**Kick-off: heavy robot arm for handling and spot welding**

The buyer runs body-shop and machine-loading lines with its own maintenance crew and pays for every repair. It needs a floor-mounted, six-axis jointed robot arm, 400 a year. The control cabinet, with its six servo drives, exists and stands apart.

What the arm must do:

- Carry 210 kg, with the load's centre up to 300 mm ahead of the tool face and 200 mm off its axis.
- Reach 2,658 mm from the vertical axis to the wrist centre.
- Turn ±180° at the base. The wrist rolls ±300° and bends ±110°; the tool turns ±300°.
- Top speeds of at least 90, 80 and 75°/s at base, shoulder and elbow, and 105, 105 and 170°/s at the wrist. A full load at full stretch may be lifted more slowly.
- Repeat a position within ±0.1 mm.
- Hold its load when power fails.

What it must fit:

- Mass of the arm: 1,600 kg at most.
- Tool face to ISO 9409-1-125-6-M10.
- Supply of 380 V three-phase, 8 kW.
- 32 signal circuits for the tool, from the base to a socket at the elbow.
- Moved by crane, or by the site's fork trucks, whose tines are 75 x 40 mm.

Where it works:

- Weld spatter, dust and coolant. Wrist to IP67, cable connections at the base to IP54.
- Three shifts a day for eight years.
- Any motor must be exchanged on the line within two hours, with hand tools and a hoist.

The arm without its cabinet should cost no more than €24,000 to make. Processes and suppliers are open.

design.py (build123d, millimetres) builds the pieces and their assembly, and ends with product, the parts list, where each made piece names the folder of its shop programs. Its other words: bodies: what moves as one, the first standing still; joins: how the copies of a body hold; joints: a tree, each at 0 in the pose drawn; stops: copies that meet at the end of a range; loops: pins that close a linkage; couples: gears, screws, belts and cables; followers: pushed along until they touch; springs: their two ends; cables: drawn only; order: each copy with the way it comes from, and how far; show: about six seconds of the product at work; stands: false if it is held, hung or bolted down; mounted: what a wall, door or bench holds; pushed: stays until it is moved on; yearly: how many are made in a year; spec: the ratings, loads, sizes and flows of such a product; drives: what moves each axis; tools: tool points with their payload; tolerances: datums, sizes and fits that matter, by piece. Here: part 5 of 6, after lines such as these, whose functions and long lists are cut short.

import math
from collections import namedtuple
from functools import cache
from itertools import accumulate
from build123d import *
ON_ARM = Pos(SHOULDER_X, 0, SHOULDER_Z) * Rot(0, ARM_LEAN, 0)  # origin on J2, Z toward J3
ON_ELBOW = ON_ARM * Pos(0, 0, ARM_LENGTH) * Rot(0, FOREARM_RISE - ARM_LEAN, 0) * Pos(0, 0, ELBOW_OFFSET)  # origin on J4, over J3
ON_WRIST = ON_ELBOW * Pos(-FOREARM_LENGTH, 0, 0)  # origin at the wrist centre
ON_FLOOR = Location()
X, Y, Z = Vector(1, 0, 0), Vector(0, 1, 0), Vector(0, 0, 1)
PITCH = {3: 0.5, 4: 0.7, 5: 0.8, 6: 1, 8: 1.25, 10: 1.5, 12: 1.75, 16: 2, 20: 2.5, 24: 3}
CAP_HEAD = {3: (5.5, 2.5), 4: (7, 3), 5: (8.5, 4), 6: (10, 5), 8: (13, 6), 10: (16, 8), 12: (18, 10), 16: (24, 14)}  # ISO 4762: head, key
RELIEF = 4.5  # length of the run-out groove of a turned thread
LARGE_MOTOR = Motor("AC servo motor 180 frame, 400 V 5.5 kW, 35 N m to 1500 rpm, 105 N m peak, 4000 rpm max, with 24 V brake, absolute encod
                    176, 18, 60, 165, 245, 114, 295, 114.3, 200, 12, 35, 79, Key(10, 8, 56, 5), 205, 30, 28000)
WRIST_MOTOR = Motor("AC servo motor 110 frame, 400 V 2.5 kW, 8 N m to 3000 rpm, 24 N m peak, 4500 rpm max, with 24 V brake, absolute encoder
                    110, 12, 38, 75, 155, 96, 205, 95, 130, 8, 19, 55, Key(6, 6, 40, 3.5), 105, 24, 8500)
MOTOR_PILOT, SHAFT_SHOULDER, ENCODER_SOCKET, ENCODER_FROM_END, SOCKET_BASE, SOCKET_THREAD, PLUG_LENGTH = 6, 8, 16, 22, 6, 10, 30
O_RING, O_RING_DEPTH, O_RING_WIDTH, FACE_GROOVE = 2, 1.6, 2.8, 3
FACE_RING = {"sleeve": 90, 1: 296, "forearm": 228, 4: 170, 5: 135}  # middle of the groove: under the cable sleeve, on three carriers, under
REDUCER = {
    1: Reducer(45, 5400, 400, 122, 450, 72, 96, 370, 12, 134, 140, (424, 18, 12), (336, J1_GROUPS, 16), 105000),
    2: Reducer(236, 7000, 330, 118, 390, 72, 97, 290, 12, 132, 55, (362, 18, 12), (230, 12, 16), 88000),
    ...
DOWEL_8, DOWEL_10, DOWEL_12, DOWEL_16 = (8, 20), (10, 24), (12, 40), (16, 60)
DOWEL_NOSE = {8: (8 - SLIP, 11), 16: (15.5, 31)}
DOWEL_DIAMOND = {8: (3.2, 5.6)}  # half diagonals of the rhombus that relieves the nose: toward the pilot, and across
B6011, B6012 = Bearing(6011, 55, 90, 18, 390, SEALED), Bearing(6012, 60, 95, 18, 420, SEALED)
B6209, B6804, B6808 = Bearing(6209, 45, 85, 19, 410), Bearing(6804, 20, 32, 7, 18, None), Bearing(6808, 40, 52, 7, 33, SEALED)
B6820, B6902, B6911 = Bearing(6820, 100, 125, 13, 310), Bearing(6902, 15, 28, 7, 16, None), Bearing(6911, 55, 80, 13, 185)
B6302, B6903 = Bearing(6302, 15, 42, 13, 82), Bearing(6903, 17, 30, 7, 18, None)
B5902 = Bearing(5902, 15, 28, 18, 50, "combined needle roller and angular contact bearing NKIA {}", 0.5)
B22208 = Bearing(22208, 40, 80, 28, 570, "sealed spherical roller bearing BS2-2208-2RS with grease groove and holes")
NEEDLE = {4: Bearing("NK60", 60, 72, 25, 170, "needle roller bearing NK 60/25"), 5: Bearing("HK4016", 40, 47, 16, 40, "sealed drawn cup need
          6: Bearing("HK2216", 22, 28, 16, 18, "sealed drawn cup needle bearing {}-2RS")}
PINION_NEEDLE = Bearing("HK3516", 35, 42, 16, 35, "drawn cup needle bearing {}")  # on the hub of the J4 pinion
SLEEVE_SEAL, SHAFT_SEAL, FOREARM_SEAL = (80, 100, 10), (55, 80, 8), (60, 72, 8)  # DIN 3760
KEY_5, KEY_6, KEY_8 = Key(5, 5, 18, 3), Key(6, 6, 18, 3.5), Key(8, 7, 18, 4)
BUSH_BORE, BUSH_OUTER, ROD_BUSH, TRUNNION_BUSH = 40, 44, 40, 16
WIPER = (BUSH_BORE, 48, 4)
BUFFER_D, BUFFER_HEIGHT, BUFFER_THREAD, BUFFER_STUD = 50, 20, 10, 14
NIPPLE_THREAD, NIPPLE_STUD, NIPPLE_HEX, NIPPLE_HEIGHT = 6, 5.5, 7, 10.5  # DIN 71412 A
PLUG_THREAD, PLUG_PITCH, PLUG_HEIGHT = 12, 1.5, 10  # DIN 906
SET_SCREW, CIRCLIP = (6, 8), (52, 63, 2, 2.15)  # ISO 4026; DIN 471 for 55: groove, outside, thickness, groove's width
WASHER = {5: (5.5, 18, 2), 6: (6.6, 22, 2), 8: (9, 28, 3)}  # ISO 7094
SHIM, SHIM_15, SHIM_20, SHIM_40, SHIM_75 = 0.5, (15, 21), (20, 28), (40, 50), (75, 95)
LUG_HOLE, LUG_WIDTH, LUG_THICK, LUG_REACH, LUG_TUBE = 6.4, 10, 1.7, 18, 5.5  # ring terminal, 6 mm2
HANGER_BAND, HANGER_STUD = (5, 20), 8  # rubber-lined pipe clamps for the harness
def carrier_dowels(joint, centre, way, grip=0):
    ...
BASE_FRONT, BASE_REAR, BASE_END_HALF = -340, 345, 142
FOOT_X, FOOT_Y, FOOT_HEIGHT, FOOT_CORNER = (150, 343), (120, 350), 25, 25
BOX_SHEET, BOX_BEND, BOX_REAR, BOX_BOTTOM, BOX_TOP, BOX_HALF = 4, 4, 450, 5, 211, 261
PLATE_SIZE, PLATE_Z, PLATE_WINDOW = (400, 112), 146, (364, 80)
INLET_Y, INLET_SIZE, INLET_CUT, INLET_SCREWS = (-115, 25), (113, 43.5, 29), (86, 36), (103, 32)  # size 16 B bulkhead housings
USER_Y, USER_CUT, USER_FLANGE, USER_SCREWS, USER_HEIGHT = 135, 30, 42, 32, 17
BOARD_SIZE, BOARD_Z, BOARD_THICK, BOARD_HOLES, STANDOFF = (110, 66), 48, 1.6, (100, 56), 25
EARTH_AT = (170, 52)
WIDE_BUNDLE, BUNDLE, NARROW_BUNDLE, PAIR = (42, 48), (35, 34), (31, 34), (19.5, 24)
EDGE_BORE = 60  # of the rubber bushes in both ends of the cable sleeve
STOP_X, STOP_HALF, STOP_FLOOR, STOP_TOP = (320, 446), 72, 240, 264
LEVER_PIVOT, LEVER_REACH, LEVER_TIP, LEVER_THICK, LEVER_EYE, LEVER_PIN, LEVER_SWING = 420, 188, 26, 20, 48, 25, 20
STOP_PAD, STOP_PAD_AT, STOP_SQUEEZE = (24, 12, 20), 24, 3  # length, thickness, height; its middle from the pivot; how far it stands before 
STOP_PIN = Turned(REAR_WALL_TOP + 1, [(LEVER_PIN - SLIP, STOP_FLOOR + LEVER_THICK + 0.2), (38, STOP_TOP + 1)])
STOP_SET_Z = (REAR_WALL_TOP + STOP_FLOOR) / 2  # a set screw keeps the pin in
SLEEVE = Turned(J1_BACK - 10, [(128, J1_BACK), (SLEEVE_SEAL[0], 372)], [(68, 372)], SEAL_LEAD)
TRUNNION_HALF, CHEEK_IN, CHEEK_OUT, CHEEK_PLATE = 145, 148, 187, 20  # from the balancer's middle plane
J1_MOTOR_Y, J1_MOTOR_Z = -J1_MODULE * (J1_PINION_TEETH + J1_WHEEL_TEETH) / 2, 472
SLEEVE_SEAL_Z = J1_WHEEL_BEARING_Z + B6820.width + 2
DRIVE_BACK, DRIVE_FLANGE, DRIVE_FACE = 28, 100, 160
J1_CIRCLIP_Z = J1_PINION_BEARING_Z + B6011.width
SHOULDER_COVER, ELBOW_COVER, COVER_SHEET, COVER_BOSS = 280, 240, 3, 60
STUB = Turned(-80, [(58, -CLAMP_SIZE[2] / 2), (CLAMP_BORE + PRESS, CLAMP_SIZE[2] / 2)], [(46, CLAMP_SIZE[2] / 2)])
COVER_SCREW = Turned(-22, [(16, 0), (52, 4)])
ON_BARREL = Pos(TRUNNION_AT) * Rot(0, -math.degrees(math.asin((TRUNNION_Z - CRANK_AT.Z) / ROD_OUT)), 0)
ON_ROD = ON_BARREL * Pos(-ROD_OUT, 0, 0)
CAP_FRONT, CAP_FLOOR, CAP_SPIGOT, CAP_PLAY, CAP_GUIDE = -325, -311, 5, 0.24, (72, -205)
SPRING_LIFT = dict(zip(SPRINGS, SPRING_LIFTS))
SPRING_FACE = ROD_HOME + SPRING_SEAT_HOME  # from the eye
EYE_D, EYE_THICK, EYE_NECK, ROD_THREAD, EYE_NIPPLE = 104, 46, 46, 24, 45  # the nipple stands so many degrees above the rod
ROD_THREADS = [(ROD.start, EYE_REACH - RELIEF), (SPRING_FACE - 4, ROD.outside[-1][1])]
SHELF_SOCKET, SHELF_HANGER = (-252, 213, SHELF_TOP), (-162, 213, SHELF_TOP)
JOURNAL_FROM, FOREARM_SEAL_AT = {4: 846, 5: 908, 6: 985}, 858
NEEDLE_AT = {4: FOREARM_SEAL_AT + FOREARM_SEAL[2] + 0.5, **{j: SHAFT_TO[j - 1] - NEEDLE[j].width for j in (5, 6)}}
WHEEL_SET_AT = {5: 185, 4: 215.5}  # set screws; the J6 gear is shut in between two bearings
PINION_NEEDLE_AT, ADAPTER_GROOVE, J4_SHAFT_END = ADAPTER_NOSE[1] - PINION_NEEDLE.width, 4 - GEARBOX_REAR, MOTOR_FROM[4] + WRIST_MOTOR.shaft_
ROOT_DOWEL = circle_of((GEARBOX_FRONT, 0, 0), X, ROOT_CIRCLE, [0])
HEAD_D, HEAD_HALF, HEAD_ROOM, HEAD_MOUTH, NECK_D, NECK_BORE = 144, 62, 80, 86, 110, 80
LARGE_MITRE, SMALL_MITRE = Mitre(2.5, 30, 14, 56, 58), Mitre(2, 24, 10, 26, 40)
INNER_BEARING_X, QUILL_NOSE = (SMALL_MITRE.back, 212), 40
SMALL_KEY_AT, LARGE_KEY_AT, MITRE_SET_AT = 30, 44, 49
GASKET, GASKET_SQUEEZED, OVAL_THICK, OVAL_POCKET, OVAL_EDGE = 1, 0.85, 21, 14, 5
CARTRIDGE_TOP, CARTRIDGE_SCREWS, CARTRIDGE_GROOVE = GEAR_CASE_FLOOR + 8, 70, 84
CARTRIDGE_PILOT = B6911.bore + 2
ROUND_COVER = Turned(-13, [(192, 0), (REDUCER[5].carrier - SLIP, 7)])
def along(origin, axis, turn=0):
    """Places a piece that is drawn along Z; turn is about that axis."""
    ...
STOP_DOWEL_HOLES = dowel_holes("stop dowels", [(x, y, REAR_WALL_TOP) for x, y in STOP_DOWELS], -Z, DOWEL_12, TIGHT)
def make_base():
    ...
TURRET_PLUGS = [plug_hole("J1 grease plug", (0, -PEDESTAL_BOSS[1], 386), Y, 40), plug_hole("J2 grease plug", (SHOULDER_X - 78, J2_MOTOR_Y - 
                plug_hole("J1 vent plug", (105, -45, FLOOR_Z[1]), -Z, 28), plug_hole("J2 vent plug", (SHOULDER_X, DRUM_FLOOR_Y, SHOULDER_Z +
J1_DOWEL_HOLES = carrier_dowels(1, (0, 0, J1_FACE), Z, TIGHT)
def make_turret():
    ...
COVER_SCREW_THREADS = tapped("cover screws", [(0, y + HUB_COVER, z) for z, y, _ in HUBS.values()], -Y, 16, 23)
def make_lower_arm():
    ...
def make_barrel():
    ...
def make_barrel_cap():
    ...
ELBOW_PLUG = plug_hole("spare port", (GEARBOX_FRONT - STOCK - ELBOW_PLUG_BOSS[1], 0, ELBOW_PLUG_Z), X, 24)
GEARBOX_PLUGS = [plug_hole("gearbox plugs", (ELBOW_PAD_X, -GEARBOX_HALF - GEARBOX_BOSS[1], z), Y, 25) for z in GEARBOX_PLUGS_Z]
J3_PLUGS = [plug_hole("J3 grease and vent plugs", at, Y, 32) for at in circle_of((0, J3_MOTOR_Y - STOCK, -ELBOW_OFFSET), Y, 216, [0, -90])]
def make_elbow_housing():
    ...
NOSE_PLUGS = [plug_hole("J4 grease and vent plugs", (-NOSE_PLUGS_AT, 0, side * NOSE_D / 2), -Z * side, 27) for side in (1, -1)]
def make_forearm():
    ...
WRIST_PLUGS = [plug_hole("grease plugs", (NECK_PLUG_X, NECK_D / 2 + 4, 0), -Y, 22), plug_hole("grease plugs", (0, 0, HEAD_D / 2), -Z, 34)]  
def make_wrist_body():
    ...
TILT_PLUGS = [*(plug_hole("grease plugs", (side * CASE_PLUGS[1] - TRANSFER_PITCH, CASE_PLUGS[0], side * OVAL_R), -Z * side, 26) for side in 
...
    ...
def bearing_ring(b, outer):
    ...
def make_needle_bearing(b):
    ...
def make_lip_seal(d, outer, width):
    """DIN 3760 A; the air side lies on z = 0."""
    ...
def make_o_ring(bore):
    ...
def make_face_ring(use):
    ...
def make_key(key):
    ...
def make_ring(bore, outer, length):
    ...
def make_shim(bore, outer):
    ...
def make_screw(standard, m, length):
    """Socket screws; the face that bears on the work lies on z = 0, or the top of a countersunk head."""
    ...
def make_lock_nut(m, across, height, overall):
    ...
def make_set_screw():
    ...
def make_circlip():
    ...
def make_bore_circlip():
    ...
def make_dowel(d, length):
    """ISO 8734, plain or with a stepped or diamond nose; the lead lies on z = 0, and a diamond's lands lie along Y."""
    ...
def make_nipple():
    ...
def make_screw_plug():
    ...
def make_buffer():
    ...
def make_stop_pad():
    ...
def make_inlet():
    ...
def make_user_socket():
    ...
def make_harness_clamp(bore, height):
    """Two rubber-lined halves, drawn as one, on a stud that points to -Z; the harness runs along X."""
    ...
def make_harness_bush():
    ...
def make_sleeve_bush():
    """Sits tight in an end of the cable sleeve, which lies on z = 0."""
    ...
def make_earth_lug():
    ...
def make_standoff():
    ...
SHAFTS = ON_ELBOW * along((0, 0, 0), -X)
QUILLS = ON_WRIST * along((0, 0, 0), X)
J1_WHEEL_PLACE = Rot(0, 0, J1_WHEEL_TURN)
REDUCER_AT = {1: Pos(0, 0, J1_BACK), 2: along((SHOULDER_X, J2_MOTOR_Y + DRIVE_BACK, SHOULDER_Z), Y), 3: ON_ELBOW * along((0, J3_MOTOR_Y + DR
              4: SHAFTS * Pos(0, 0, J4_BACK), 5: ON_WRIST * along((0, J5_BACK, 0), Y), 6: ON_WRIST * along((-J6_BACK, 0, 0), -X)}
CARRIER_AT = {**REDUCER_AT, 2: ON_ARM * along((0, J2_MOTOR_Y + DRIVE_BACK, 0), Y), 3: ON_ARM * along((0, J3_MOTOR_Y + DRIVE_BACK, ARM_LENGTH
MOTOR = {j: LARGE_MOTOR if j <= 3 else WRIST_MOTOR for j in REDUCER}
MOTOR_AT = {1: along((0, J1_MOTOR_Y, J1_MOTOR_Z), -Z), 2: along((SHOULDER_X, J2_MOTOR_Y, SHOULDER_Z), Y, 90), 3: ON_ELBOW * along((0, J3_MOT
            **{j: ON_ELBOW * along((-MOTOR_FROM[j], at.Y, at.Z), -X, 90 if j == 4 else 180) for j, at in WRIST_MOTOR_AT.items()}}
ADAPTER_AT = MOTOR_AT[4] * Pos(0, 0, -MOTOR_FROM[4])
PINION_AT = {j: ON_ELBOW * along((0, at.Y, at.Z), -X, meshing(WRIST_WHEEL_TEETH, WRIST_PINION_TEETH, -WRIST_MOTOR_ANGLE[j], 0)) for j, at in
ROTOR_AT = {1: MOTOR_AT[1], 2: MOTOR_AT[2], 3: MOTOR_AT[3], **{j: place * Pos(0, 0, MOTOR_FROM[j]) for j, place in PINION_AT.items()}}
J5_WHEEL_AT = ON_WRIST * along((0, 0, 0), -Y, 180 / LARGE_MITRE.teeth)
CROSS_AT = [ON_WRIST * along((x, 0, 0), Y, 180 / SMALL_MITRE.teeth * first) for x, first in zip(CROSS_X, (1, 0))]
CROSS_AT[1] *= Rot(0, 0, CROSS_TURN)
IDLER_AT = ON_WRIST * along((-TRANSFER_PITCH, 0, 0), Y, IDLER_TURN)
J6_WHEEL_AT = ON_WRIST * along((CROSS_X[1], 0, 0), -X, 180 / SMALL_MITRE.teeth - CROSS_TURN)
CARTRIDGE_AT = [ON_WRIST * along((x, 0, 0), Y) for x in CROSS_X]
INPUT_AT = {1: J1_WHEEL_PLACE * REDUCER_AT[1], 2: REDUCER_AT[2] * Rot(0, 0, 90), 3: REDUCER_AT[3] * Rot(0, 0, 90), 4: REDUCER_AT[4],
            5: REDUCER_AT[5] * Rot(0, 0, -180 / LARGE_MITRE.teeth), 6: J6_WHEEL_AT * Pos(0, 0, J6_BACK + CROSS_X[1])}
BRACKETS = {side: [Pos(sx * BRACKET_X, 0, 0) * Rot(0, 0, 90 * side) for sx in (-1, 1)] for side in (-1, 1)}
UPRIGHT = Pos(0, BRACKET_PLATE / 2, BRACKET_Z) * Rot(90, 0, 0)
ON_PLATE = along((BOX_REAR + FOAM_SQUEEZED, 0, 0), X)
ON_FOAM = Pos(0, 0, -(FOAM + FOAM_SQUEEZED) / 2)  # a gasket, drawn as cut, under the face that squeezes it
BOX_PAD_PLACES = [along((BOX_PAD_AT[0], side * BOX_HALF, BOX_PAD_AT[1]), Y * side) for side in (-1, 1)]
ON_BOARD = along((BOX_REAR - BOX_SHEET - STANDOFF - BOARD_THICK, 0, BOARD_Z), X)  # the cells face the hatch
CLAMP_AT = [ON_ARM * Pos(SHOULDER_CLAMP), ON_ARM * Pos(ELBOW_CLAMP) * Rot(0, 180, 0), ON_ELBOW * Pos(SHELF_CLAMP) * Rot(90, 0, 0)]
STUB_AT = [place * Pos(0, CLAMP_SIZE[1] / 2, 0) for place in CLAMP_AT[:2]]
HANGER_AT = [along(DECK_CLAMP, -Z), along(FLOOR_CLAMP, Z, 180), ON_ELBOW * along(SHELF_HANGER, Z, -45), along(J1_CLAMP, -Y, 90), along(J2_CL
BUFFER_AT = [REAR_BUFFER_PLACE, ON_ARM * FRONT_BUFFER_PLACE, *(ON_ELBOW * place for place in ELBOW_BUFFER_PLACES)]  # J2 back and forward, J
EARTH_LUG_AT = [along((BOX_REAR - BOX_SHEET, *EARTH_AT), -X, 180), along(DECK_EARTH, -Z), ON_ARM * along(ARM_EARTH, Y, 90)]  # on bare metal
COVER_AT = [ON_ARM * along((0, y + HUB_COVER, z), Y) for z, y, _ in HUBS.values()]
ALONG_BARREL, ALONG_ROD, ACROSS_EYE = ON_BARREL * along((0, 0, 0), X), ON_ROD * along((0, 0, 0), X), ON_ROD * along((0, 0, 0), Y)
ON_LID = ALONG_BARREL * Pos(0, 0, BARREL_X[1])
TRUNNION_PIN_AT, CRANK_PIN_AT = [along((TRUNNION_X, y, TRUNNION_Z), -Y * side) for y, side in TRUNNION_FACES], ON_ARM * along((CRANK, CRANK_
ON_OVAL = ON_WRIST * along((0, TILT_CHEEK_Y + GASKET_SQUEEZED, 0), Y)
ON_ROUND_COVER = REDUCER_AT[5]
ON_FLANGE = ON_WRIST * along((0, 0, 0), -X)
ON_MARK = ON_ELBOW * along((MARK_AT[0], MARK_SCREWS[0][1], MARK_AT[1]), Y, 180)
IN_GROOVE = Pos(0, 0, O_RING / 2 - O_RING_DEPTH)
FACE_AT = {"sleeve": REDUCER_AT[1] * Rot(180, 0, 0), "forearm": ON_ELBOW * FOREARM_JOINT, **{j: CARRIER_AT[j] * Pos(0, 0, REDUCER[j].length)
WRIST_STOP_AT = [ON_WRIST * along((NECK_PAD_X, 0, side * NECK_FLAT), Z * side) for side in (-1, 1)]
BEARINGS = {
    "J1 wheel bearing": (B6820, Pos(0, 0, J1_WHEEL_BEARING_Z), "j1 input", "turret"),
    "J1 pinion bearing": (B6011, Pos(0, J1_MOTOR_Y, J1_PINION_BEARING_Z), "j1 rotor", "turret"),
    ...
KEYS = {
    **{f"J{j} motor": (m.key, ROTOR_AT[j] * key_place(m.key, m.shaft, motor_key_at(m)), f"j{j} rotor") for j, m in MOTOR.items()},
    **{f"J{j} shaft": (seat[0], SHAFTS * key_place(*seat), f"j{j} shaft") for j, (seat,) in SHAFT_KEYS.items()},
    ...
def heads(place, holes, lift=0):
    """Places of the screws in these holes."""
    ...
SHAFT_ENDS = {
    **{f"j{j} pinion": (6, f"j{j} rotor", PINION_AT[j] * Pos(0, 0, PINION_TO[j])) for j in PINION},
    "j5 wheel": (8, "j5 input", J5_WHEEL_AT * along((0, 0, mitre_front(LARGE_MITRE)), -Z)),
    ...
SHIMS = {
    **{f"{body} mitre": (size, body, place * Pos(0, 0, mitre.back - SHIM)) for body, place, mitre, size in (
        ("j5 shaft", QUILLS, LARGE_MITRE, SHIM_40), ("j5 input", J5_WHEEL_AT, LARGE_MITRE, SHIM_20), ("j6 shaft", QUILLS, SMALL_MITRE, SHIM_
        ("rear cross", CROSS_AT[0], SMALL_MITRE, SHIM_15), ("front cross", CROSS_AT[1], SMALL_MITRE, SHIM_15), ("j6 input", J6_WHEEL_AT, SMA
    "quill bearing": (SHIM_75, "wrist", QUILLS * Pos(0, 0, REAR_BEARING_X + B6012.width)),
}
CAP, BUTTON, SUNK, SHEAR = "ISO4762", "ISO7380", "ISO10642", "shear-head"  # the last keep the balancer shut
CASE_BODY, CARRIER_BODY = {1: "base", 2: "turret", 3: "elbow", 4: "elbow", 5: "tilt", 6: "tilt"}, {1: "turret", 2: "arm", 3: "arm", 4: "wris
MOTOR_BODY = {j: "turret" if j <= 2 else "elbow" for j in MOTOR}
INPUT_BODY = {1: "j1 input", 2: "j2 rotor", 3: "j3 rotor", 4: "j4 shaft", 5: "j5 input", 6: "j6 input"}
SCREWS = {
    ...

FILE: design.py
    "j6 carrier": (CAP, 10, 30, "flange", heads(ON_FLANGE, TOOL_SCREW_HOLES)),
}
PAINTED = {"dog inner", "dog outer", "shelf", "mark", "cap", "lid", "trunnion pins", "crank pin", "j5 case", "j6 case", "round cover", "oval cover"}  # sprayed with their link
# Plugs: use -> (body, places). Each gear room has two: new grease goes in at one and the old comes out at the other.
PLUGS = {
    "turret": ("turret", [p for h in TURRET_PLUGS for p in heads(ON_FLOOR, h)]),
    "j1 case": ("base", heads(REDUCER_AT[1], J1_DRAIN)),
    "elbow": ("elbow", [p for h in (ELBOW_PLUG, *GEARBOX_PLUGS, *J3_PLUGS) for p in heads(ON_ELBOW, h)]),
    "forearm": ("elbow", [p for h in NOSE_PLUGS for p in heads(ON_ELBOW, h)]),
    "wrist": ("wrist", [p for h in WRIST_PLUGS for p in heads(ON_WRIST, h)]),
    "tilt": ("tilt", [p for h in TILT_PLUGS for p in heads(ON_WRIST, h)]),
    "round cover": ("tilt", heads(ON_ROUND_COVER, ROUND_COVER_PLUG_HOLE)),
    "j6 carrier": ("flange", heads(CARRIER_AT[6], J6_PORT)),
    "trunnions": ("turret", [p for place in TRUNNION_PIN_AT for p in heads(place, PULLER_HOLE)]),
    "crank": ("arm", heads(CRANK_PIN_AT, PULLER_HOLE)),
}
NIPPLE_AT = heads(ON_ROD, EYE_NIPPLE_HOLE) + heads(ON_LID, LID_NIPPLE_HOLE) + heads(Pos(LEVER_PIVOT, 0, 0), STOP_NIPPLE_HOLE)
# Dowels: use -> (size, body, the piece that they are pressed into, places with Z pointing out of it)
DOWELS = {
    "stop block": (DOWEL_12, "base", "Base-1", heads(ON_FLOOR, STOP_DOWEL_HOLES)),
    "forearm": (DOWEL_8, "elbow", "Elbow housing-1", [ON_ELBOW * along(p, -X) for p in ROOT_DOWEL]),
    "turret": (DOWEL_16, "turret", "Turret-1", heads(ON_FLOOR, J1_DOWEL_HOLES)),
    "j5 carrier": (DOWEL_10, CARRIER_BODY[5], "J5 reducer carrier-1", heads(CARRIER_AT[5], carrier_dowels(5, (0, 0, REDUCER[5].length), -Z))),
    "flange": (DOWEL_8, "flange", "Tool flange-1", [ON_FLANGE * along(p, -Z) for p in J6_DOWEL_HOLES.points]),
}
SET_SCREWS = [place * along((0, d / 2 + SET_SCREW[1], at), Y) for place, d, at in ((SHAFTS, B6012.bore, WHEEL_SET_AT[4]), (SHAFTS, B6808.bore, WHEEL_SET_AT[5]), (QUILLS, QUILL_NOSE, MITRE_SET_AT))]
SET_SCREWS += [along((LEVER_PIVOT + STOP_PIN.outside[0][0] / 2 + SET_SCREW[1], 0, STOP_SET_Z), X)]


def plug_place(joint, which):
    """Which: 0 for power and brake, 1 for the encoder. The leads leave along X."""
    return MOTOR_AT[joint] * Location(Plane(socket_points(MOTOR[joint])[which][0], x_dir=Y if joint == 5 else Z if joint in (2, 3) and not which else -Y, z_dir=X))


def ring_bore(d):
    return round(d - 2 * O_RING_DEPTH, 1)


def screws(standard, m, length, painted=False):
    screw = make_screw(standard, m, length)
    return [place * screw for use, (*size, _, places) in SCREWS.items() if size == [standard, m, length] and painted == (use in PAINTED) for place in places]


def rings(size, outer):
    ring = bearing_ring(size, outer)
    return [place * ring for b, place, *_ in BEARINGS.values() if b is size]


def keys(size):
    key = make_key(size)
    return [place * key for k, place, _ in KEYS.values() if k is size]


def dowels(size):
    lead_out = Pos(0, 0, size[1] / 2) * Rot(180, 0, 0)
    return each([place * lead_out for d, *_, places in DOWELS.values() if d == size for place in places], make_dowel(*size))


def washers(size):
    return each([place for m, _, place in SHAFT_ENDS.values() if m == size], make_ring(*WASHER[size]))


def shims(size):
    return each([place for s, _, place in SHIMS.values() if s == size], make_shim(*size))


def each(places, piece):
    return [place * piece for place in places]


LARGE, SMALL = (1, 2, 3), (4, 5, 6)

if __name__ == "__main__":
    assembly = Compound(children=[
        make_base(),  # Base-1
        *each([p * Pos(0, 0, FOOT_HEIGHT) for p in BRACKETS[-1]], make_left_bracket_foot()),  # Left bracket foot
        *each([p * Pos(0, 0, FOOT_HEIGHT) for p in BRACKETS[1]], make_right_bracket_foot()),  # Right bracket foot
        *each([p * UPRIGHT for p in BRACKETS[-1]], make_left_bracket()),  # Left bracket
        *each([p * UPRIGHT for p in BRACKETS[1]], make_right_bracket()),  # Right bracket
        make_connector_box(),  # Connector box-1
        make_box_front(),  # Box front-1
        *each(BOX_PAD_PLACES, make_box_pad()),  # Box pad
        along((BASE_REAR, 0, 0), X) * ON_FOAM * make_box_gasket(),  # Box gasket-1
        ON_PLATE * ON_FOAM * make_plate_gasket(),  # Plate gasket-1
        ON_PLATE * ON_FOAM * make_hatch_gasket(),  # Hatch gasket-1
        ON_PLATE * make_connector_plate(),  # Connector plate-1
        ON_PLATE * Pos(INLET_Y[0], PLATE_Z, BOX_SHEET) * make_inlet(),  # Power inlet-1
        ON_PLATE * Pos(INLET_Y[1], PLATE_Z, BOX_SHEET) * make_inlet(),  # Signal inlet-1
        *each([ON_PLATE * Pos(USER_Y, PLATE_Z, BOX_SHEET), ON_ELBOW * Pos(SHELF_SOCKET)], make_user_socket()),  # User socket
        ON_BOARD * make_battery_board(),  # Battery board-1
        ON_PLATE * make_battery_hatch(),  # Battery hatch-1
        *each([along((BOX_REAR - BOX_SHEET, y, z), -X) for y, z in BOARD_POINTS], make_standoff()),  # Standoff
        along((BOX_REAR - BOX_SHEET, *EARTH_AT), -X) * Pos(0, 0, LUG_THICK) * make_lock_nut(6, 10, 5.2, 7),  # Earth nut-1
        make_stop_block(),  # Stop block-1
        *each(STOP_PAD_PLACES, make_stop_pad()),  # Stop pad
        Pos(LEVER_PIVOT, 0, STOP_FLOOR) * make_stop_lever(),  # Stop lever-1
        Pos(LEVER_PIVOT, 0, 0) * make_stop_pin(),  # Stop pin-1
        make_cable_sleeve(),  # Cable sleeve-1
        make_turret(),  # Turret-1
        make_stop_dog(),  # Stop dog-1
        J1_WHEEL_PLACE * make_j1_wheel(),  # J1 centre gear-1
        Pos(0, J1_MOTOR_Y, 0) * make_j1_pinion(),  # J1 pinion-1
        Pos(0, J1_MOTOR_Y, J1_CIRCLIP_Z + 0.05) * make_circlip(),  # Circlip-1
        along((0, 0, SLEEVE_SEAL_Z + SLEEVE_SEAL[2]), -Z) * make_lip_seal(*SLEEVE_SEAL),  # Sleeve seal-1
        *each([MOTOR_AT[j] * Pos(0, 0, DRIVE_BACK - 1 - SHAFT_SEAL[2]) for j in (2, 3)] + [ON_WRIST * along((0, HEAD_HALF, 0), -Y)], make_lip_seal(*SHAFT_SEAL)),  # Shaft seal
        SHAFTS * Pos(0, 0, FOREARM_SEAL_AT) * make_lip_seal(*FOREARM_SEAL),  # Forearm seal-1
        *each(BUFFER_AT, make_buffer()),  # Buffer
        ON_ARM * make_lower_arm(),  # Lower arm-1
        COVER_AT[0] * make_shoulder_cover(),  # Shoulder cover-1
        COVER_AT[1] * make_elbow_cover(),  # Elbow cover-1
        *each([p * Pos(0, 0, COVER_SHEET) for p in COVER_AT], make_cover_screw()),  # Cover screw
        *each(CLAMP_AT, make_cable_clamp()),  # Cable clamp
        *each(STUB_AT, make_cable_stub()),  # Cable stub
        *each(STUB_AT, make_harness_bush()),  # Harness bush
        HANGER_AT[0] * make_harness_clamp(*WIDE_BUNDLE),  # Wide harness clamp-1
        HANGER_AT[1] * make_harness_clamp(*BUNDLE),  # Harness clamp-1
        HANGER_AT[2] * make_harness_clamp(*NARROW_BUNDLE),  # Narrow harness clamp-1
        *each(HANGER_AT[3:], make_harness_clamp(*PAIR)),  # Lead clamp
        *each([Pos(0, 0, SLEEVE.start), along((0, 0, SLEEVE.outside[-1][1]), -Z)], make_sleeve_bush()),  # Sleeve bush
        *each(EARTH_LUG_AT, make_earth_lug()),  # Earth lug
        ON_BARREL * make_barrel(),  # Barrel-1
        ON_BARREL * make_barrel_cap(),  # Barrel cap-1
        ON_LID * make_barrel_lid(),  # Barrel lid-1
        *each([ALONG_BARREL * Pos(0, 0, x) for x in (CAP_FRONT + WIPER[2], CAP_GUIDE[1] - ROD_BUSH)], make_ring(BUSH_BORE, BUSH_OUTER, ROD_BUSH)),  # Rod bush

        ALONG_BARREL * along((0, 0, CAP_FRONT + WIPER[2]), -Z) * make_lip_seal(*WIPER),  # Rod wiper-1
        *each([ON_BARREL * along((0, side * TRUNNION_HALF, 0), -Y * side) for side in (-1, 1)], make_ring(BUSH_BORE, BUSH_OUTER, TRUNNION_BUSH)),  # Trunnion bush
        *each(TRUNNION_PIN_AT, make_trunnion_pin()),  # Trunnion pin
        ALONG_BARREL * Pos(0, 0, CAP_FLOOR) * make_outer_spring(),  # Outer spring-1
        ALONG_BARREL * Pos(0, 0, CAP_FLOOR + SPRING_LIFT["Middle"]) * make_middle_spring(),  # Middle spring-1
        ALONG_BARREL * Pos(0, 0, CAP_FLOOR + SPRING_LIFT["Inner"]) * make_inner_spring(),  # Inner spring-1
        ALONG_ROD * make_balancer_rod(),  # Balancer rod-1
        ALONG_ROD * make_spring_seat(),  # Spring seat-1
        ALONG_ROD * Pos(0, 0, SPRING_FACE) * make_lock_nut(ROD_THREAD, 36, 21.5, 28.7),  # Rod nut-1
        ON_ROD * make_rod_eye(),  # Rod eye-1
        ACROSS_EYE * Pos(0, 0, EYE_GROOVE[1] + 0.05) * make_bore_circlip(),  # Bore circlip-1
        ACROSS_EYE * make_eye_spacer(),  # Eye spacer-1
        *each(NIPPLE_AT, make_nipple()),  # Grease nipple
        CRANK_PIN_AT * make_crank_pin(),  # Crank pin-1
        ON_ELBOW * make_elbow_housing(),  # Elbow housing-1
        ON_ELBOW * make_shelf(),  # Shelf-1
        ON_MARK * make_zero_mark(),  # Zero mark-1
        ON_ELBOW * make_forearm(),  # Forearm-1
        ADAPTER_AT * make_motor_adapter(),  # Motor adapter-1
        ADAPTER_AT * Pos(0, 0, ADAPTER_GROOVE) * make_o_ring(ring_bore(WRIST_MOTOR.pilot)),  # Adapter O-ring-1
        ADAPTER_AT * Pos(0, 0, PINION_NEEDLE_AT) * make_needle_bearing(PINION_NEEDLE),  # Pinion needle bearing-1
        PINION_AT[4] * make_j4_pinion(),  # J4 pinion-1
        PINION_AT[5] * make_wrist_pinion(5),  # J5 pinion-1
        PINION_AT[6] * make_wrist_pinion(6),  # J6 pinion-1
        *washers(5),  # Washer M5
        *washers(6),  # Washer M6
        *washers(8),  # Washer M8
        *shims(SHIM_15),  # Shim 15x21
        *shims(SHIM_20),  # Shim 20x28
        *shims(SHIM_40),  # Shim 40x50
        *shims(SHIM_75),  # Shim 75x95
        *each(SET_SCREWS, make_set_screw()),  # Set screw
        SHAFTS * make_central_gear(4),  # J4 central gear-1
        SHAFTS * make_central_gear(5),  # J5 central gear-1
        SHAFTS * make_central_gear(6),  # J6 central gear-1
        SHAFTS * make_j4_shaft(),  # J4 shaft-1
        SHAFTS * make_j5_shaft(),  # J5 shaft-1
        SHAFTS * make_j6_shaft(),  # J6 shaft-1
        SHAFTS * Pos(0, 0, NEEDLE_AT[4]) * make_needle_bearing(NEEDLE[4]),  # J4 needle bearing-1
        SHAFTS * Pos(0, 0, NEEDLE_AT[5]) * make_needle_bearing(NEEDLE[5]),  # J5 needle bearing-1
        SHAFTS * Pos(0, 0, NEEDLE_AT[6]) * make_needle_bearing(NEEDLE[6]),  # J6 needle bearing-1
        ON_WRIST * make_wrist_body(),  # Wrist body-1
        *each(WRIST_STOP_AT, make_wrist_stop()),  # Wrist stop
        QUILLS * make_j5_quill(),  # J5 quill-1
        QUILLS * make_j6_spindle(),  # J6 spindle-1
        QUILLS * make_mitre(LARGE_MITRE, QUILL_NOSE, KEY_6, [MITRE_SET_HOLE]),  # J5 mitre pinion-1
        J5_WHEEL_AT * make_mitre(LARGE_MITRE, INPUT_STUB[5][0], KEY_6),  # J5 mitre wheel-1
        *each([QUILLS, *CROSS_AT, J6_WHEEL_AT], make_mitre(SMALL_MITRE, B6302.bore, KEY_5)),  # J6 mitre gear
        ON_WRIST * make_tilt_housing(),  # Tilt housing-1
        *each(CARTRIDGE_AT, make_bearing_cartridge()),  # Bearing cartridge
        *each(CROSS_AT, make_cross_shaft()),  # Cross shaft
        *each(CROSS_AT, make_transfer_gear()),  # Transfer gear
        IDLER_AT * make_idler_gear(),  # Idler gear-1
        IDLER_AT * make_idler_pin(),  # Idler pin-1
        ON_OVAL * Pos(0, 0, -(GASKET + GASKET_SQUEEZED) / 2) * make_cover_gasket(),  # Cover gasket-1
        ON_OVAL * make_oval_cover(),  # Oval cover-1
        ON_ROUND_COVER * make_round_cover(),  # Round cover-1
        ON_ROUND_COVER * Pos(0, 0, ROUND_COVER_GROOVE) * make_o_ring(ring_bore(ROUND_COVER.outside[1][0])),  # Cover O-ring-1
        *each([p * Pos(0, 0, CARTRIDGE_GROOVE) for p in CARTRIDGE_AT], make_o_ring(ring_bore(CARTRIDGE_PILOT))),  # Cartridge O-ring
        FACE_AT["sleeve"] * IN_GROOVE * make_face_ring("sleeve"),  # Sleeve O-ring-1
        FACE_AT["forearm"] * IN_GROOVE * make_face_ring("forearm"),  # Forearm O-ring-1
        FACE_AT[1] * IN_GROOVE * make_face_ring(1),  # J1 carrier O-ring-1
        FACE_AT[4] * IN_GROOVE * make_face_ring(4),  # J4 carrier O-ring-1
        FACE_AT[5] * IN_GROOVE * make_face_ring(5),  # J5 carrier O-ring-1
        ON_FLANGE * make_tool_flange(),  # Tool flange-1
        *each([MOTOR_AT[j] for j in LARGE], make_motor_stator(LARGE_MOTOR)),  # Large motor stator
        *each([MOTOR_AT[j] for j in LARGE], make_motor_brake(LARGE_MOTOR)),  # Large motor brake
        *each([MOTOR_AT[j] for j in LARGE], make_motor_encoder(LARGE_MOTOR)),  # Large motor encoder
        *each([ROTOR_AT[j] for j in LARGE], make_motor_rotor(LARGE_MOTOR)),  # Large motor rotor
        *each([MOTOR_AT[j] * Pos(0, 0, MOTOR_GROOVE) for j in LARGE], make_o_ring(ring_bore(LARGE_MOTOR.pilot))),  # Large motor O-ring
        *each([plug_place(j, 0) for j in LARGE], make_plug(LARGE_MOTOR.socket)),  # Large motor plug
        *each([MOTOR_AT[j] for j in SMALL], make_motor_stator(WRIST_MOTOR)),  # Wrist motor stator
        *each([MOTOR_AT[j] for j in SMALL], make_motor_brake(WRIST_MOTOR)),  # Wrist motor brake
        *each([MOTOR_AT[j] for j in SMALL], make_motor_encoder(WRIST_MOTOR)),  # Wrist motor encoder
        *each([ROTOR_AT[j] for j in SMALL], make_motor_rotor(WRIST_MOTOR)),  # Wrist motor rotor
        *each([MOTOR_AT[j] * Pos(0, 0, MOTOR_GROOVE) for j in SMALL], make_o_ring(ring_bore(WRIST_MOTOR.pilot))),  # Wrist motor O-ring
        *each([plug_place(j, 0) for j in SMALL], make_plug(WRIST_MOTOR.socket)),  # Wrist motor plug
        *each([plug_place(j, 1) for j in MOTOR], make_plug(ENCODER_SOCKET)),  # Encoder plug
        REDUCER_AT[1] * make_reducer_case(1),  # J1 reducer case-1
        CARRIER_AT[1] * make_reducer_carrier(1),  # J1 reducer carrier-1
        INPUT_AT[1] * make_reducer_input(1),  # J1 reducer input-1
        REDUCER_AT[1] * Pos(0, 0, CASE_GROOVE[1]) * make_o_ring(ring_bore(REDUCER[1].body)),  # J1 O-ring-1
        REDUCER_AT[2] * make_reducer_case(2),  # J2 reducer case-1
        CARRIER_AT[2] * make_reducer_carrier(2),  # J2 reducer carrier-1
        INPUT_AT[2] * make_reducer_input(2),  # J2 reducer input-1
        REDUCER_AT[2] * Pos(0, 0, CASE_GROOVE[2]) * make_o_ring(ring_bore(REDUCER[2].body)),  # J2 O-ring-1
        REDUCER_AT[3] * make_reducer_case(3),  # J3 reducer case-1
        CARRIER_AT[3] * make_reducer_carrier(3),  # J3 reducer carrier-1
        INPUT_AT[3] * make_reducer_input(3),  # J3 reducer input-1
        REDUCER_AT[3] * Pos(0, 0, CASE_GROOVE[3]) * make_o_ring(ring_bore(REDUCER[3].body)),  # J3 O-ring-1
        REDUCER_AT[4] * make_reducer_case(4),  # J4 reducer case-1
        CARRIER_AT[4] * make_reducer_carrier(4),  # J4 reducer carrier-1
        INPUT_AT[4] * make_reducer_input(4),  # J4 reducer input-1
        REDUCER_AT[4] * Pos(0, 0, CASE_GROOVE[4]) * make_o_ring(ring_bore(REDUCER[4].body)),  # J4 O-ring-1
        REDUCER_AT[5] * make_reducer_case(5),  # J5 reducer case-1
        CARRIER_AT[5] * make_reducer_carrier(5),  # J5 reducer carrier-1
        INPUT_AT[5] * make_reducer_input(5),  # J5 reducer input-1
        REDUCER_AT[5] * Pos(0, 0, CASE_GROOVE[5]) * make_o_ring(ring_bore(REDUCER[5].body)),  # J5 O-ring-1
        REDUCER_AT[6] * make_reducer_case(6),  # J6 reducer case-1
        CARRIER_AT[6] * make_reducer_carrier(6),  # J6 reducer carrier-1
        INPUT_AT[6] * make_reducer_input(6),  # J6 reducer input-1
        REDUCER_AT[6] * Pos(0, 0, CASE_GROOVE[6]) * make_o_ring(ring_bore(REDUCER[6].body)),  # J6 O-ring-1
        *rings(B6011, outer=False),  # Inner ring 6011
        *rings(B6011, outer=True),  # Outer ring 6011
        *rings(B6012, outer=False),  # Inner ring 6012
        *rings(B6012, outer=True),  # Outer ring 6012
        *rings(B6209, outer=False),  # Inner ring 6209
        *rings(B6209, outer=True),  # Outer ring 6209
        *rings(B6302, outer=False),  # Inner ring 6302
        *rings(B6302, outer=True),  # Outer ring 6302
        *rings(B6804, outer=False),  # Inner ring 6804
        *rings(B6804, outer=True),  # Outer ring 6804
        *rings(B6808, outer=False),  # Inner ring 6808
        *rings(B6808, outer=True),  # Outer ring 6808
        *rings(B6820, outer=False),  # Inner ring 6820
        *rings(B6820, outer=True),  # Outer ring 6820
        *rings(B6902, outer=False),  # Inner ring 6902
        *rings(B6902, outer=True),  # Outer ring 6902
        *rings(B6903, outer=False),  # Inner ring 6903
        *rings(B6903, outer=True),  # Outer ring 6903
        *rings(B6911, outer=False),  # Inner ring 6911
        *rings(B6911, outer=True),  # Outer ring 6911
        *rings(B5902, outer=False),  # Inner ring 5902
        *rings(B5902, outer=True),  # Outer ring 5902
        *rings(B22208, outer=False),  # Inner ring 22208
        *rings(B22208, outer=True),  # Outer ring 22208
        *keys(KEY_5),  # Key 5x5x18
        *keys(KEY_6),  # Key 6x6x18
        *keys(KEY_8),  # Key 8x7x18
        *keys(WRIST_MOTOR.key),  # Key 6x6x40
        *keys(LARGE_MOTOR.key),  # Key 10x8x56
        *dowels(DOWEL_8),  # Dowel 8x20
        *dowels(DOWEL_10),  # Dowel 10x24
        *dowels(DOWEL_12),  # Dowel 12x40
        *dowels(DOWEL_16),  # Dowel 16x60
        *each([place for _, places in PLUGS.values() for place in places], make_screw_plug()),  # Screw plug
        *screws(SUNK, 4, 10),  # Countersunk screw M4x10
        *screws(CAP, 3, 6),  # Cap screw M3x6
        *screws(CAP, 4, 8),  # Cap screw M4x8
        *screws(CAP, 4, 10),  # Cap screw M4x10
        *screws(CAP, 5, 16),  # Cap screw M5x16
        *screws(CAP, 6, 12),  # Cap screw M6x12
        *screws(CAP, 6, 16),  # Cap screw M6x16
        *screws(CAP, 6, 20),  # Cap screw M6x20
        *screws(CAP, 6, 30),  # Cap screw M6x30
        *screws(CAP, 6, 65),  # Cap screw M6x65
        *screws(CAP, 8, 20),  # Cap screw M8x20
        *screws(CAP, 8, 30),  # Cap screw M8x30
        *screws(CAP, 8, 35),  # Cap screw M8x35
        *screws(CAP, 10, 30),  # Cap screw M10x30
        *screws(CAP, 10, 60),  # Cap screw M10x60
        *screws(CAP, 10, 80),  # Cap screw M10x80
        *screws(CAP, 12, 30),  # Cap screw M12x30
        *screws(CAP, 12, 35),  # Cap screw M12x35
        *screws(CAP, 12, 40),  # Cap screw M12x40
        *screws(CAP, 12, 45),  # Cap screw M12x45
        *screws(CAP, 12, 150),  # Cap screw M12x150
        *screws(CAP, 16, 55),  # Cap screw M16x55
        *screws(CAP, 16, 60),  # Cap screw M16x60
        *screws(CAP, 16, 80),  # Cap screw M16x80
        *screws(BUTTON, 3, 8),  # Button screw M3x8
        *screws(BUTTON, 5, 10),  # Button screw M5x10
        *screws(BUTTON, 6, 10),  # Button screw M6x10
        *screws(BUTTON, 6, 16),  # Button screw M6x16
        *screws(BUTTON, 8, 12),  # Button screw M8x12
        *screws(CAP, 4, 16, painted=True),  # Painted cap screw M4x16
        *screws(CAP, 5, 16, painted=True),  # Painted cap screw M5x16
        *screws(SHEAR, 6, 12, painted=True),  # Painted shear-head screw M6x12
        *screws(CAP, 6, 25, painted=True),  # Painted cap screw M6x25
        *screws(CAP, 8, 20, painted=True),  # Painted cap screw M8x20
        *screws(CAP, 8, 25, painted=True),  # Painted cap screw M8x25
        *screws(SHEAR, 8, 60, painted=True),  # Painted shear-head screw M8x60
        *screws(CAP, 10, 50, painted=True),  # Painted cap screw M10x50
        *screws(SUNK, 6, 20, painted=True),  # Painted countersunk screw M6x20
        *screws(SUNK, 10, 30, painted=True),  # Painted countersunk screw M10x30
    ])

# ------------------------------------------------------------------ names of the copies
def numbered(labels):
    """Numbers copies in the order in which they stand in the assembly: entry -> names."""
    count, names = {}, {}
    for entry, (label, copies) in labels.items():
        first = count.get(label, 0)
        count[label] = first + copies
        names[entry] = [f"{label}-{first + k + 1}" for k in range(copies)]
    return names


def screw_label(use):
    standard, m, length = SCREWS[use][:3]
    head = {CAP: "cap", BUTTON: "button", SUNK: "countersunk", SHEAR: "shear-head"}[standard]
    return f"{'painted ' * (use in PAINTED)}{head} screw".capitalize() + f" M{m}x{length}"


def key_label(key):
    return f"Key {key.width}x{key.height}x{key.length}"


def dowel_label(size):
    return "Dowel {}x{}".format(*size)


def shim_label(size):
    return "Shim {}x{}".format(*size)


def motor_names(joint, *parts):
    return [f"{'Large' if joint in LARGE else 'Wrist'} motor {part}-{(joint - 1) % 3 + 1}" for part in parts]


def reducer_names(joint):
    return [f"J{joint} reducer {part}-1" for part in ("case", "carrier", "input")]


def both(name):
    return [f"{name}-1", f"{name}-2"]


SCREW_NAMES = numbered({use: (screw_label(use), len(entry[-1])) for use, entry in SCREWS.items()})
KEY_NAME = {use: names[0] for use, names in numbered({use: (key_label(key), 1) for use, (key, *_) in KEYS.items()}).items()}
RING_NAMES = {use: [f"{ring} ring {names[0]}" for ring in ("Inner", "Outer")] for use, names in numbered({use: (b.code, 1) for use, (b, *_) in BEARINGS.items()}).items()}
WASHER_NAME = numbered({use: (f"Washer M{m}", 1) for use, (m, *_) in SHAFT_ENDS.items()})
SHIM_NAME = numbered({use: (shim_label(size), 1) for use, (size, *_) in SHIMS.items()})
PLUG_NAMES = numbered({use: ("Screw plug", len(places)) for use, (_, places) in PLUGS.items()})
DOWEL_NAMES = numbered({use: (dowel_label(size), len(places)) for use, (size, *_, places) in DOWELS.items()})


def xyz(v):
    return [round(c, 6) for c in Vector(v)]


def point(place, *at):
    return xyz((place * Pos(*at)).position)


def way(place, direction):
    return xyz(Plane(place).from_local_coords(direction) - place.position)


# ------------------------------------------------------------------ pieces
RED, DARK, GREY = "#a82226 paint", "#2b2b2d paint", "#505053 paint"
IRON, MILD, S355, GEAR_STEEL, ALLOY, C45, ALUMINIUM = "ductile iron", "mild steel S235", "structural steel S355", "case-hardening steel 16MnCr5", "alloy steel 42CrMo4", "steel C45", "aluminium 6061-T6"
MADE = {
    (IRON, DARK): ["Base"],
    (IRON, RED): ["Turret", "Lower arm", "Barrel", "Barrel cap", "Elbow housing", "Forearm", "Wrist body", "Tilt housing"],
    (MILD, DARK): ["Left bracket", "Right bracket", "Connector box", "Box front", "Box pad", "Connector plate", "Battery hatch", "Wrist stop"],
    (MILD, RED): ["Shoulder cover", "Elbow cover", "Shelf"],
    (S355, DARK): ["Left bracket foot", "Right bracket foot"],
    (ALLOY, DARK): ["Stop lever"],
    (ALLOY, "blackened steel"): ["Stop pin"],
    (C45, DARK): ["Stop block"],
    (C45, GREY): ["Motor adapter"],
    (C45, RED): ["Stop dog", "Rod eye", "Cover screw"],
    (C45, "steel"): ["Cable sleeve", "Spring seat", "Bearing cartridge", "J4 shaft", "J5 shaft", "J6 shaft", "Tool flange", "Eye spacer"],
    (ALLOY, RED): ["Trunnion pin", "Crank pin"],
    (ALLOY, "steel"): ["J5 quill", "J6 spindle", "Cross shaft", "Idler pin"],
    (ALLOY, "chrome"): ["Balancer rod"],
    (GEAR_STEEL, "steel"): ["J1 centre gear", "J1 pinion", *(f"J{j} {gear}" for j in SMALL for gear in ("pinion", "central gear")), "Transfer gear", "Idler gear"],
    (ALUMINIUM, RED): ["Barrel lid", "Oval cover", "Round cover", "Zero mark"],
    (ALUMINIUM, DARK): ["Cable clamp", "Cable stub"],
    ("spring steel", DARK): ["Outer spring", "Middle spring", "Inner spring"],
    ("rubber NBR", "black rubber"): ["Cover gasket"],
    ("foam", "black rubber"): ["Box gasket", "Plate gasket", "Hatch gasket"],  # closed-cell EPDM
    ("FR4", "green plastic"): ["Battery board"],
}
pieces = {name: {"folder": name.lower().replace(" ", "_"), "material": material, "finish": finish} for (material, finish), names in MADE.items() for name in names}


def thread(d, start, end, male=False, pitch=0):
    return {"male": male, "d": d, "pitch": pitch or PITCH[d], "from": xyz(start), "to": xyz(end)}


def threads(*groups):
    return [thread(h.thread, p, p + h.way * h.length, pitch=h.pitch) for h in groups for p in h.points]


def bought(name, material, grams, finish=None, *threaded):
    return {"bought": name, "material": material, "grams": round(grams, 1), "finish": finish or material, **({"threads": list(threaded)} if threaded else {})}


def standard_o_ring(d):
    return {"bought": f"ORING {ring_bore(d)}x{O_RING}"}


pieces["Lower arm"]["threads"] = threads(COVER_SCREW_THREADS)
pieces["Cover screw"]["threads"] = [thread(COVER_SCREW.outside[0][0], Z * COVER_SCREW.start, Z * -RELIEF, male=True)]
pieces["Rod eye"]["threads"] = threads(EYE_HOLE)
pieces["Balancer rod"]["threads"] = [thread(ROD_THREAD, Z * start, Z * end, male=True) for start, end in ROD_THREADS]
for size, m in (("Large", LARGE_MOTOR), ("Wrist", WRIST_MOTOR)):
    power, signal = (thread(d, at, at + X * SOCKET_THREAD, male=True, pitch=1) for at, d in socket_points(m))
    pieces |= {f"{size} motor stator": bought(m.name, "steel", 0.64 * m.grams, GREY), f"{size} motor brake": bought(m.name, "steel", 0.18 * m.grams, GREY, power),
               f"{size} motor encoder": bought(m.name, "aluminium", 0.03 * m.grams, GREY, signal), f"{size} motor rotor": bought(m.name, "steel", 0.15 * m.grams, None, *threads(shaft_thread(m))),
               f"{size} motor O-ring": standard_o_ring(m.pilot),
               f"{size} motor plug": bought(f"keyed angle plug M{m.socket} x 1, 4 power and 2 brake contacts, 630 V 50 A", "aluminium", 4 * m.socket, GREY, thread(m.socket, Z * 0, Z * SOCKET_THREAD, pitch=1))}
pieces["Encoder plug"] = bought(f"keyed angle plug M{ENCODER_SOCKET} x 1, 8 contacts, shielded", "aluminium", 45, GREY, thread(ENCODER_SOCKET, Z * 0, Z * SOCKET_THREAD, pitch=1))
for j, r in REDUCER.items():
    name, paint = f"cycloidal reducer {r.ratio}:1, {r.torque} N m, with main bearings and output seal", DARK if j <= 4 else RED
    pieces |= {f"J{j} reducer case": bought(name, "steel", 0.34 * r.grams, paint, *threads(*[THREADED_CASE.get(j)] * (j in THREADED_CASE), *[J1_DRAIN] * (j == 1))),
               f"J{j} reducer carrier": bought(name, "steel", 0.64 * r.grams, paint, *threads(*[carrier_holes(j)] * (j not in SCREW_SEAT), *[J6_PORT] * (j == 6))),
               f"J{j} reducer input": bought(name, "steel", 0.02 * r.grams, None, *threads(*[INPUT_HOLES.get(j)] * (j in INPUT_HOLES))),
               f"J{j} O-ring": standard_o_ring(r.body)}
bearing_name = lambda b: f"{b.kind.format(b.code)}, {b.bore} x {b.outer} x {b.width}"
for b, *_ in BEARINGS.values():
    for ring, share in (("Inner", 0.28), ("Outer", 0.72)):
        pieces[f"{ring} ring {b.code}"] = bought(bearing_name(b), "steel", share * b.grams) if b.kind else {"bought": f"BEARING {b.code}"}
for j, b in NEEDLE.items():
    pieces[f"J{j} needle bearing"] = bought(bearing_name(b), "steel", b.grams)
for (d, length), *_ in DOWELS.values():
    kind = "{} nose {:g} x {}".format("diamond" if d in DOWEL_DIAMOND else "stepped", *DOWEL_NOSE[d]) if d in DOWEL_NOSE else "ISO 8734"
    pieces[dowel_label((d, length))] = bought(f"hardened dowel pin {d} m6 x {length}, steel, {kind}", "hardened steel, 60 HRC", d * d * length * 0.00617, "ground steel")
for key, *_ in KEYS.values():
    pieces[key_label(key)] = bought(f"parallel key DIN 6885 A {key.width} x {key.height} x {key.length}", "steel", key.width * key.height * key.length * 0.0073)
for use, (standard, m, length, *_) in SCREWS.items():
    pieces[screw_label(use)] = {"bought": f"{standard} M{m}x{length}", "finish": RED if use in PAINTED else "blackened steel"}
    if standard == SHEAR:
        pieces[screw_label(use)] = bought(f"shear-head screw M{m} x {length}, steel 8.8, leaves a round head {CAP_HEAD[m][0]} x {0.9 * m:.1f}", "steel",
                                          (m * m * length + CAP_HEAD[m][0] ** 2 * 0.9 * m) * 0.0062, RED, thread(m, Z * min(0, 2 * m + 12 - length), Z * -length, male=True))
mitre_name = lambda mitre, bore, key: f"stock mitre gear, module {mitre.module}, {mitre.teeth} teeth, case-hardened and lapped, finished to order with bore {bore} and a keyway {key.width} wide"
pieces |= {
    "Power inlet": bought("heavy-duty connector, size 16 B bulkhead housing with flange gasket, IP65, modular: 12 contacts 830 V 40 A, 20 contacts 500 V 16 A, and earth", "aluminium", 420, DARK),
    "Signal inlet": bought("heavy-duty connector, size 16 B bulkhead housing with flange gasket, IP65, 72 signal contacts", "aluminium", 380, DARK),
    "User socket": bought("round flange socket with gasket, IP65, 32 contacts, 60 V 2 A", "aluminium", 90, DARK),
    **{name: bought(f"rubber-lined two-piece pipe clamp {bore}, with M8 stud", "steel", 2 * bore, DARK, thread(8, Z * 0, Z * -HANGER_STUD, male=True))
       for name, (bore, _) in (("Wide harness clamp", WIDE_BUNDLE), ("Harness clamp", BUNDLE), ("Narrow harness clamp", NARROW_BUNDLE), ("Lead clamp", PAIR))},
    "Harness bush": bought(f"split cable bush {BUNDLE[0]} x {STUB.inside[0][0]} with two collars, NBR", "rubber", 55, "black rubber"),
    "Sleeve bush": bought(f"push-in cable bush {EDGE_BORE} for a {SLEEVE.inside[0][0]} hole, NBR", "rubber", 25, "black rubber"),
    "Earth lug": bought("bare ring terminal 6 mm2, M6", "copper", 2, "zinc steel"),
    "Standoff": bought(f"hexagon standoff M3 x {STANDOFF}, tapped through", "brass", 2, None, thread(3, Z * 0, Z * STANDOFF)),
    "Earth nut": {"bought": "ISO7040 M6"},
    "Rod nut": {"bought": f"ISO7040 M{ROD_THREAD}"},
    "Sleeve seal": bought("rotary shaft seal {} x {} x {}, type A, NBR".format(*SLEEVE_SEAL), "rubber", 40, "black rubber"),
    "Shaft seal": bought("rotary shaft seal {} x {} x {}, type A, NBR".format(*SHAFT_SEAL), "rubber", 30, "black rubber"),
    "Forearm seal": bought("rotary shaft seal {} x {} x {}, type A, NBR".format(*FOREARM_SEAL), "rubber", 15, "black rubber"),
    "Rod wiper": bought("press-in rod wiper {} x {} x {}, steel-cased NBR".format(*WIPER), "rubber", 6, "black rubber"),
    "Grease nipple": bought(f"grease nipple DIN 71412 A M{NIPPLE_THREAD}", "steel", 3, "zinc steel", thread(NIPPLE_THREAD, Z * 0, Z * -NIPPLE_STUD, male=True)),
    "Buffer": bought(f"polyurethane rubber buffer {BUFFER_D} x {BUFFER_HEIGHT}, 90 Shore A, with M{BUFFER_THREAD} stud", "rubber", 85, "black rubber", thread(BUFFER_THREAD, Z * 0, Z * -BUFFER_STUD, male=True)),
    "Stop pad": bought("polyurethane rubber buffer pad {} x {} x {}, 90 Shore A".format(*STOP_PAD), "rubber", 17, "black rubber"),
    "Rod bush": bought(f"PTFE-lined wrapped bush {BUSH_BORE} x {BUSH_OUTER} x {ROD_BUSH}", "bronze", 80),
    "Trunnion bush": bought(f"PTFE-lined wrapped bush {BUSH_BORE} x {BUSH_OUTER} x {TRUNNION_BUSH}", "bronze", 32),
    **{f"Washer M{m}": bought(f"extra large washer ISO 7094 M{m}", "steel", (outer ** 2 - bore ** 2) * thick * 0.0062) for m, (bore, outer, thick) in WASHER.items()},
    "Set screw": {"bought": "ISO4026 M{}x{}".format(*SET_SCREW), "finish": "blackened steel"},
    "Circlip": {**bought("shaft circlip DIN 471 55 x 2, groove 52 x 2.15", "spring steel", 11, "blackened steel"), "flexible": True},
    "Bore circlip": {**bought("bore circlip DIN 472 80 x 2.5, groove 83.5 x 2.65", "spring steel", 22, "blackened steel"), "flexible": True},
    "J5 mitre pinion": bought(mitre_name(LARGE_MITRE, QUILL_NOSE, KEY_6) + ", with set screw hole", "steel", 380, None, *threads(MITRE_SET_HOLE._replace(length=(LARGE_MITRE.hub - QUILL_NOSE) / 2))),
    "J5 mitre wheel": bought(mitre_name(LARGE_MITRE, INPUT_STUB[5][0], KEY_6), "steel", 560),

    "J6 mitre gear": bought(mitre_name(SMALL_MITRE, B6302.bore, KEY_5), "steel", 120),
    "Cartridge O-ring": standard_o_ring(CARTRIDGE_PILOT),
    "Adapter O-ring": standard_o_ring(WRIST_MOTOR.pilot),
    "Pinion needle bearing": bought(bearing_name(PINION_NEEDLE), "steel", PINION_NEEDLE.grams),
    **{shim_label(size): bought(f"shim ring {size[0]} x {size[1]} x {SHIM}, steel, DIN 988", "steel strip, cold rolled", (size[1] ** 2 - size[0] ** 2) * SHIM * 0.0062, "steel") for size, *_ in SHIMS.values()},
    **{f"J{use} carrier O-ring" if use in REDUCER else f"{use.capitalize()} O-ring": {"bought": f"ORING {d - O_RING}x{O_RING}"} for use, d in FACE_RING.items()},
    "Cover O-ring": standard_o_ring(ROUND_COVER.outside[1][0]),
    "Screw plug": bought(f"taper screw plug DIN906 M{PLUG_THREAD}x{PLUG_PITCH}, steel, hexagon socket 6", "steel", 7, RED, thread(PLUG_THREAD, Z * 0, Z * -PLUG_HEIGHT, male=True, pitch=PLUG_PITCH)),
}

# ------------------------------------------------------------------ what moves as one
bodies = {
    "base": ["Base-1"],
    "stop lever": ["Stop lever-1"],
    "turret": ["Turret-1", "Stop dog-1", "Sleeve seal-1", "Shaft seal-1", "Buffer-1", *both("Trunnion pin"), "Harness clamp-1", *both("Lead clamp")],
    "arm": ["Lower arm-1", "Shoulder cover-1", "Elbow cover-1", *both("Cover screw"), *both("Cable clamp"), *both("Cable stub"), *both("Harness bush"), "Earth lug-3", "Crank pin-1", "Eye spacer-1", "Buffer-2"],
    "barrel": ["Barrel-1", "Barrel cap-1", "Barrel lid-1", *both("Rod bush"), *both("Trunnion bush"), "Rod wiper-1", "Grease nipple-2", "Outer spring-1", "Middle spring-1", "Inner spring-1"],
    "rod": ["Balancer rod-1", "Spring seat-1", "Rod nut-1", "Rod eye-1", "Bore circlip-1", "Grease nipple-1"],
    "elbow": ["Elbow housing-1", "Forearm-1", "Shelf-1", "Cable clamp-3", "User socket-2", "Narrow harness clamp-1", "Forearm O-ring-1", "Zero mark-1", "Shaft seal-2", "Buffer-3", "Buffer-4",
              "Forearm seal-1", "J4 needle bearing-1", "Motor adapter-1", "Adapter O-ring-1", "Pinion needle bearing-1"],
    "wrist": ["Wrist body-1", *both("Wrist stop"), "Shaft seal-3"],
    "tilt": ["Tilt housing-1", *both("Bearing cartridge"), "Idler pin-1", "Cover gasket-1", "Oval cover-1", "Round cover-1", "Cover O-ring-1", *both("Cartridge O-ring")],
    "flange": ["Tool flange-1"],
    "j1 input": ["J1 centre gear-1"], "j1 rotor": ["J1 pinion-1", "Circlip-1"], "j2 rotor": [], "j3 rotor": [],
    **{f"j{j} rotor": [f"J{j} pinion-1"] for j in SMALL},
    "j4 shaft": ["J4 shaft-1", "J4 central gear-1", "Set screw-1", "J5 needle bearing-1"],
    "j5 shaft": ["J5 shaft-1", "J5 central gear-1", "J5 quill-1", "J5 mitre pinion-1", "Set screw-2", "Set screw-3", "J6 needle bearing-1"],
    "j6 shaft": ["J6 shaft-1", "J6 central gear-1", "J6 spindle-1", "J6 mitre gear-1"],
    "j5 input": ["J5 mitre wheel-1"],
    "rear cross": ["Cross shaft-1", "J6 mitre gear-2", "Transfer gear-1"],
    "idler": ["Idler gear-1"],
    "front cross": ["Cross shaft-2", "J6 mitre gear-3", "Transfer gear-2"],
    "j6 input": ["J6 mitre gear-4"],
}
for j in MOTOR:
    case, carrier, shaft = reducer_names(j)
    bodies[CASE_BODY[j]] += [case, f"J{j} O-ring-1"]
    bodies[CARRIER_BODY[j]] += [carrier] + [f"J{j} carrier O-ring-1"] * (j in FACE_RING)
    bodies[INPUT_BODY[j]] += [shaft]
    bodies[MOTOR_BODY[j]] += [*motor_names(j, "stator", "brake", "encoder", "O-ring", "plug"), f"Encoder plug-{j}"]
    bodies[f"j{j} rotor"] += motor_names(j, "rotor")
for use, (*_, inner, outer) in BEARINGS.items():
    bodies[inner] += RING_NAMES[use][:1]
    bodies[outer] += RING_NAMES[use][1:]
for use, (*_, body) in KEYS.items():
    bodies[body] += [KEY_NAME[use]]
for use, (*_, body, _) in SCREWS.items():
    bodies[body] += SCREW_NAMES[use]
for use, (body, _) in PLUGS.items():
    bodies[body] += PLUG_NAMES[use]
for use, (_, body, *_) in DOWELS.items():
    bodies[body] += DOWEL_NAMES[use]
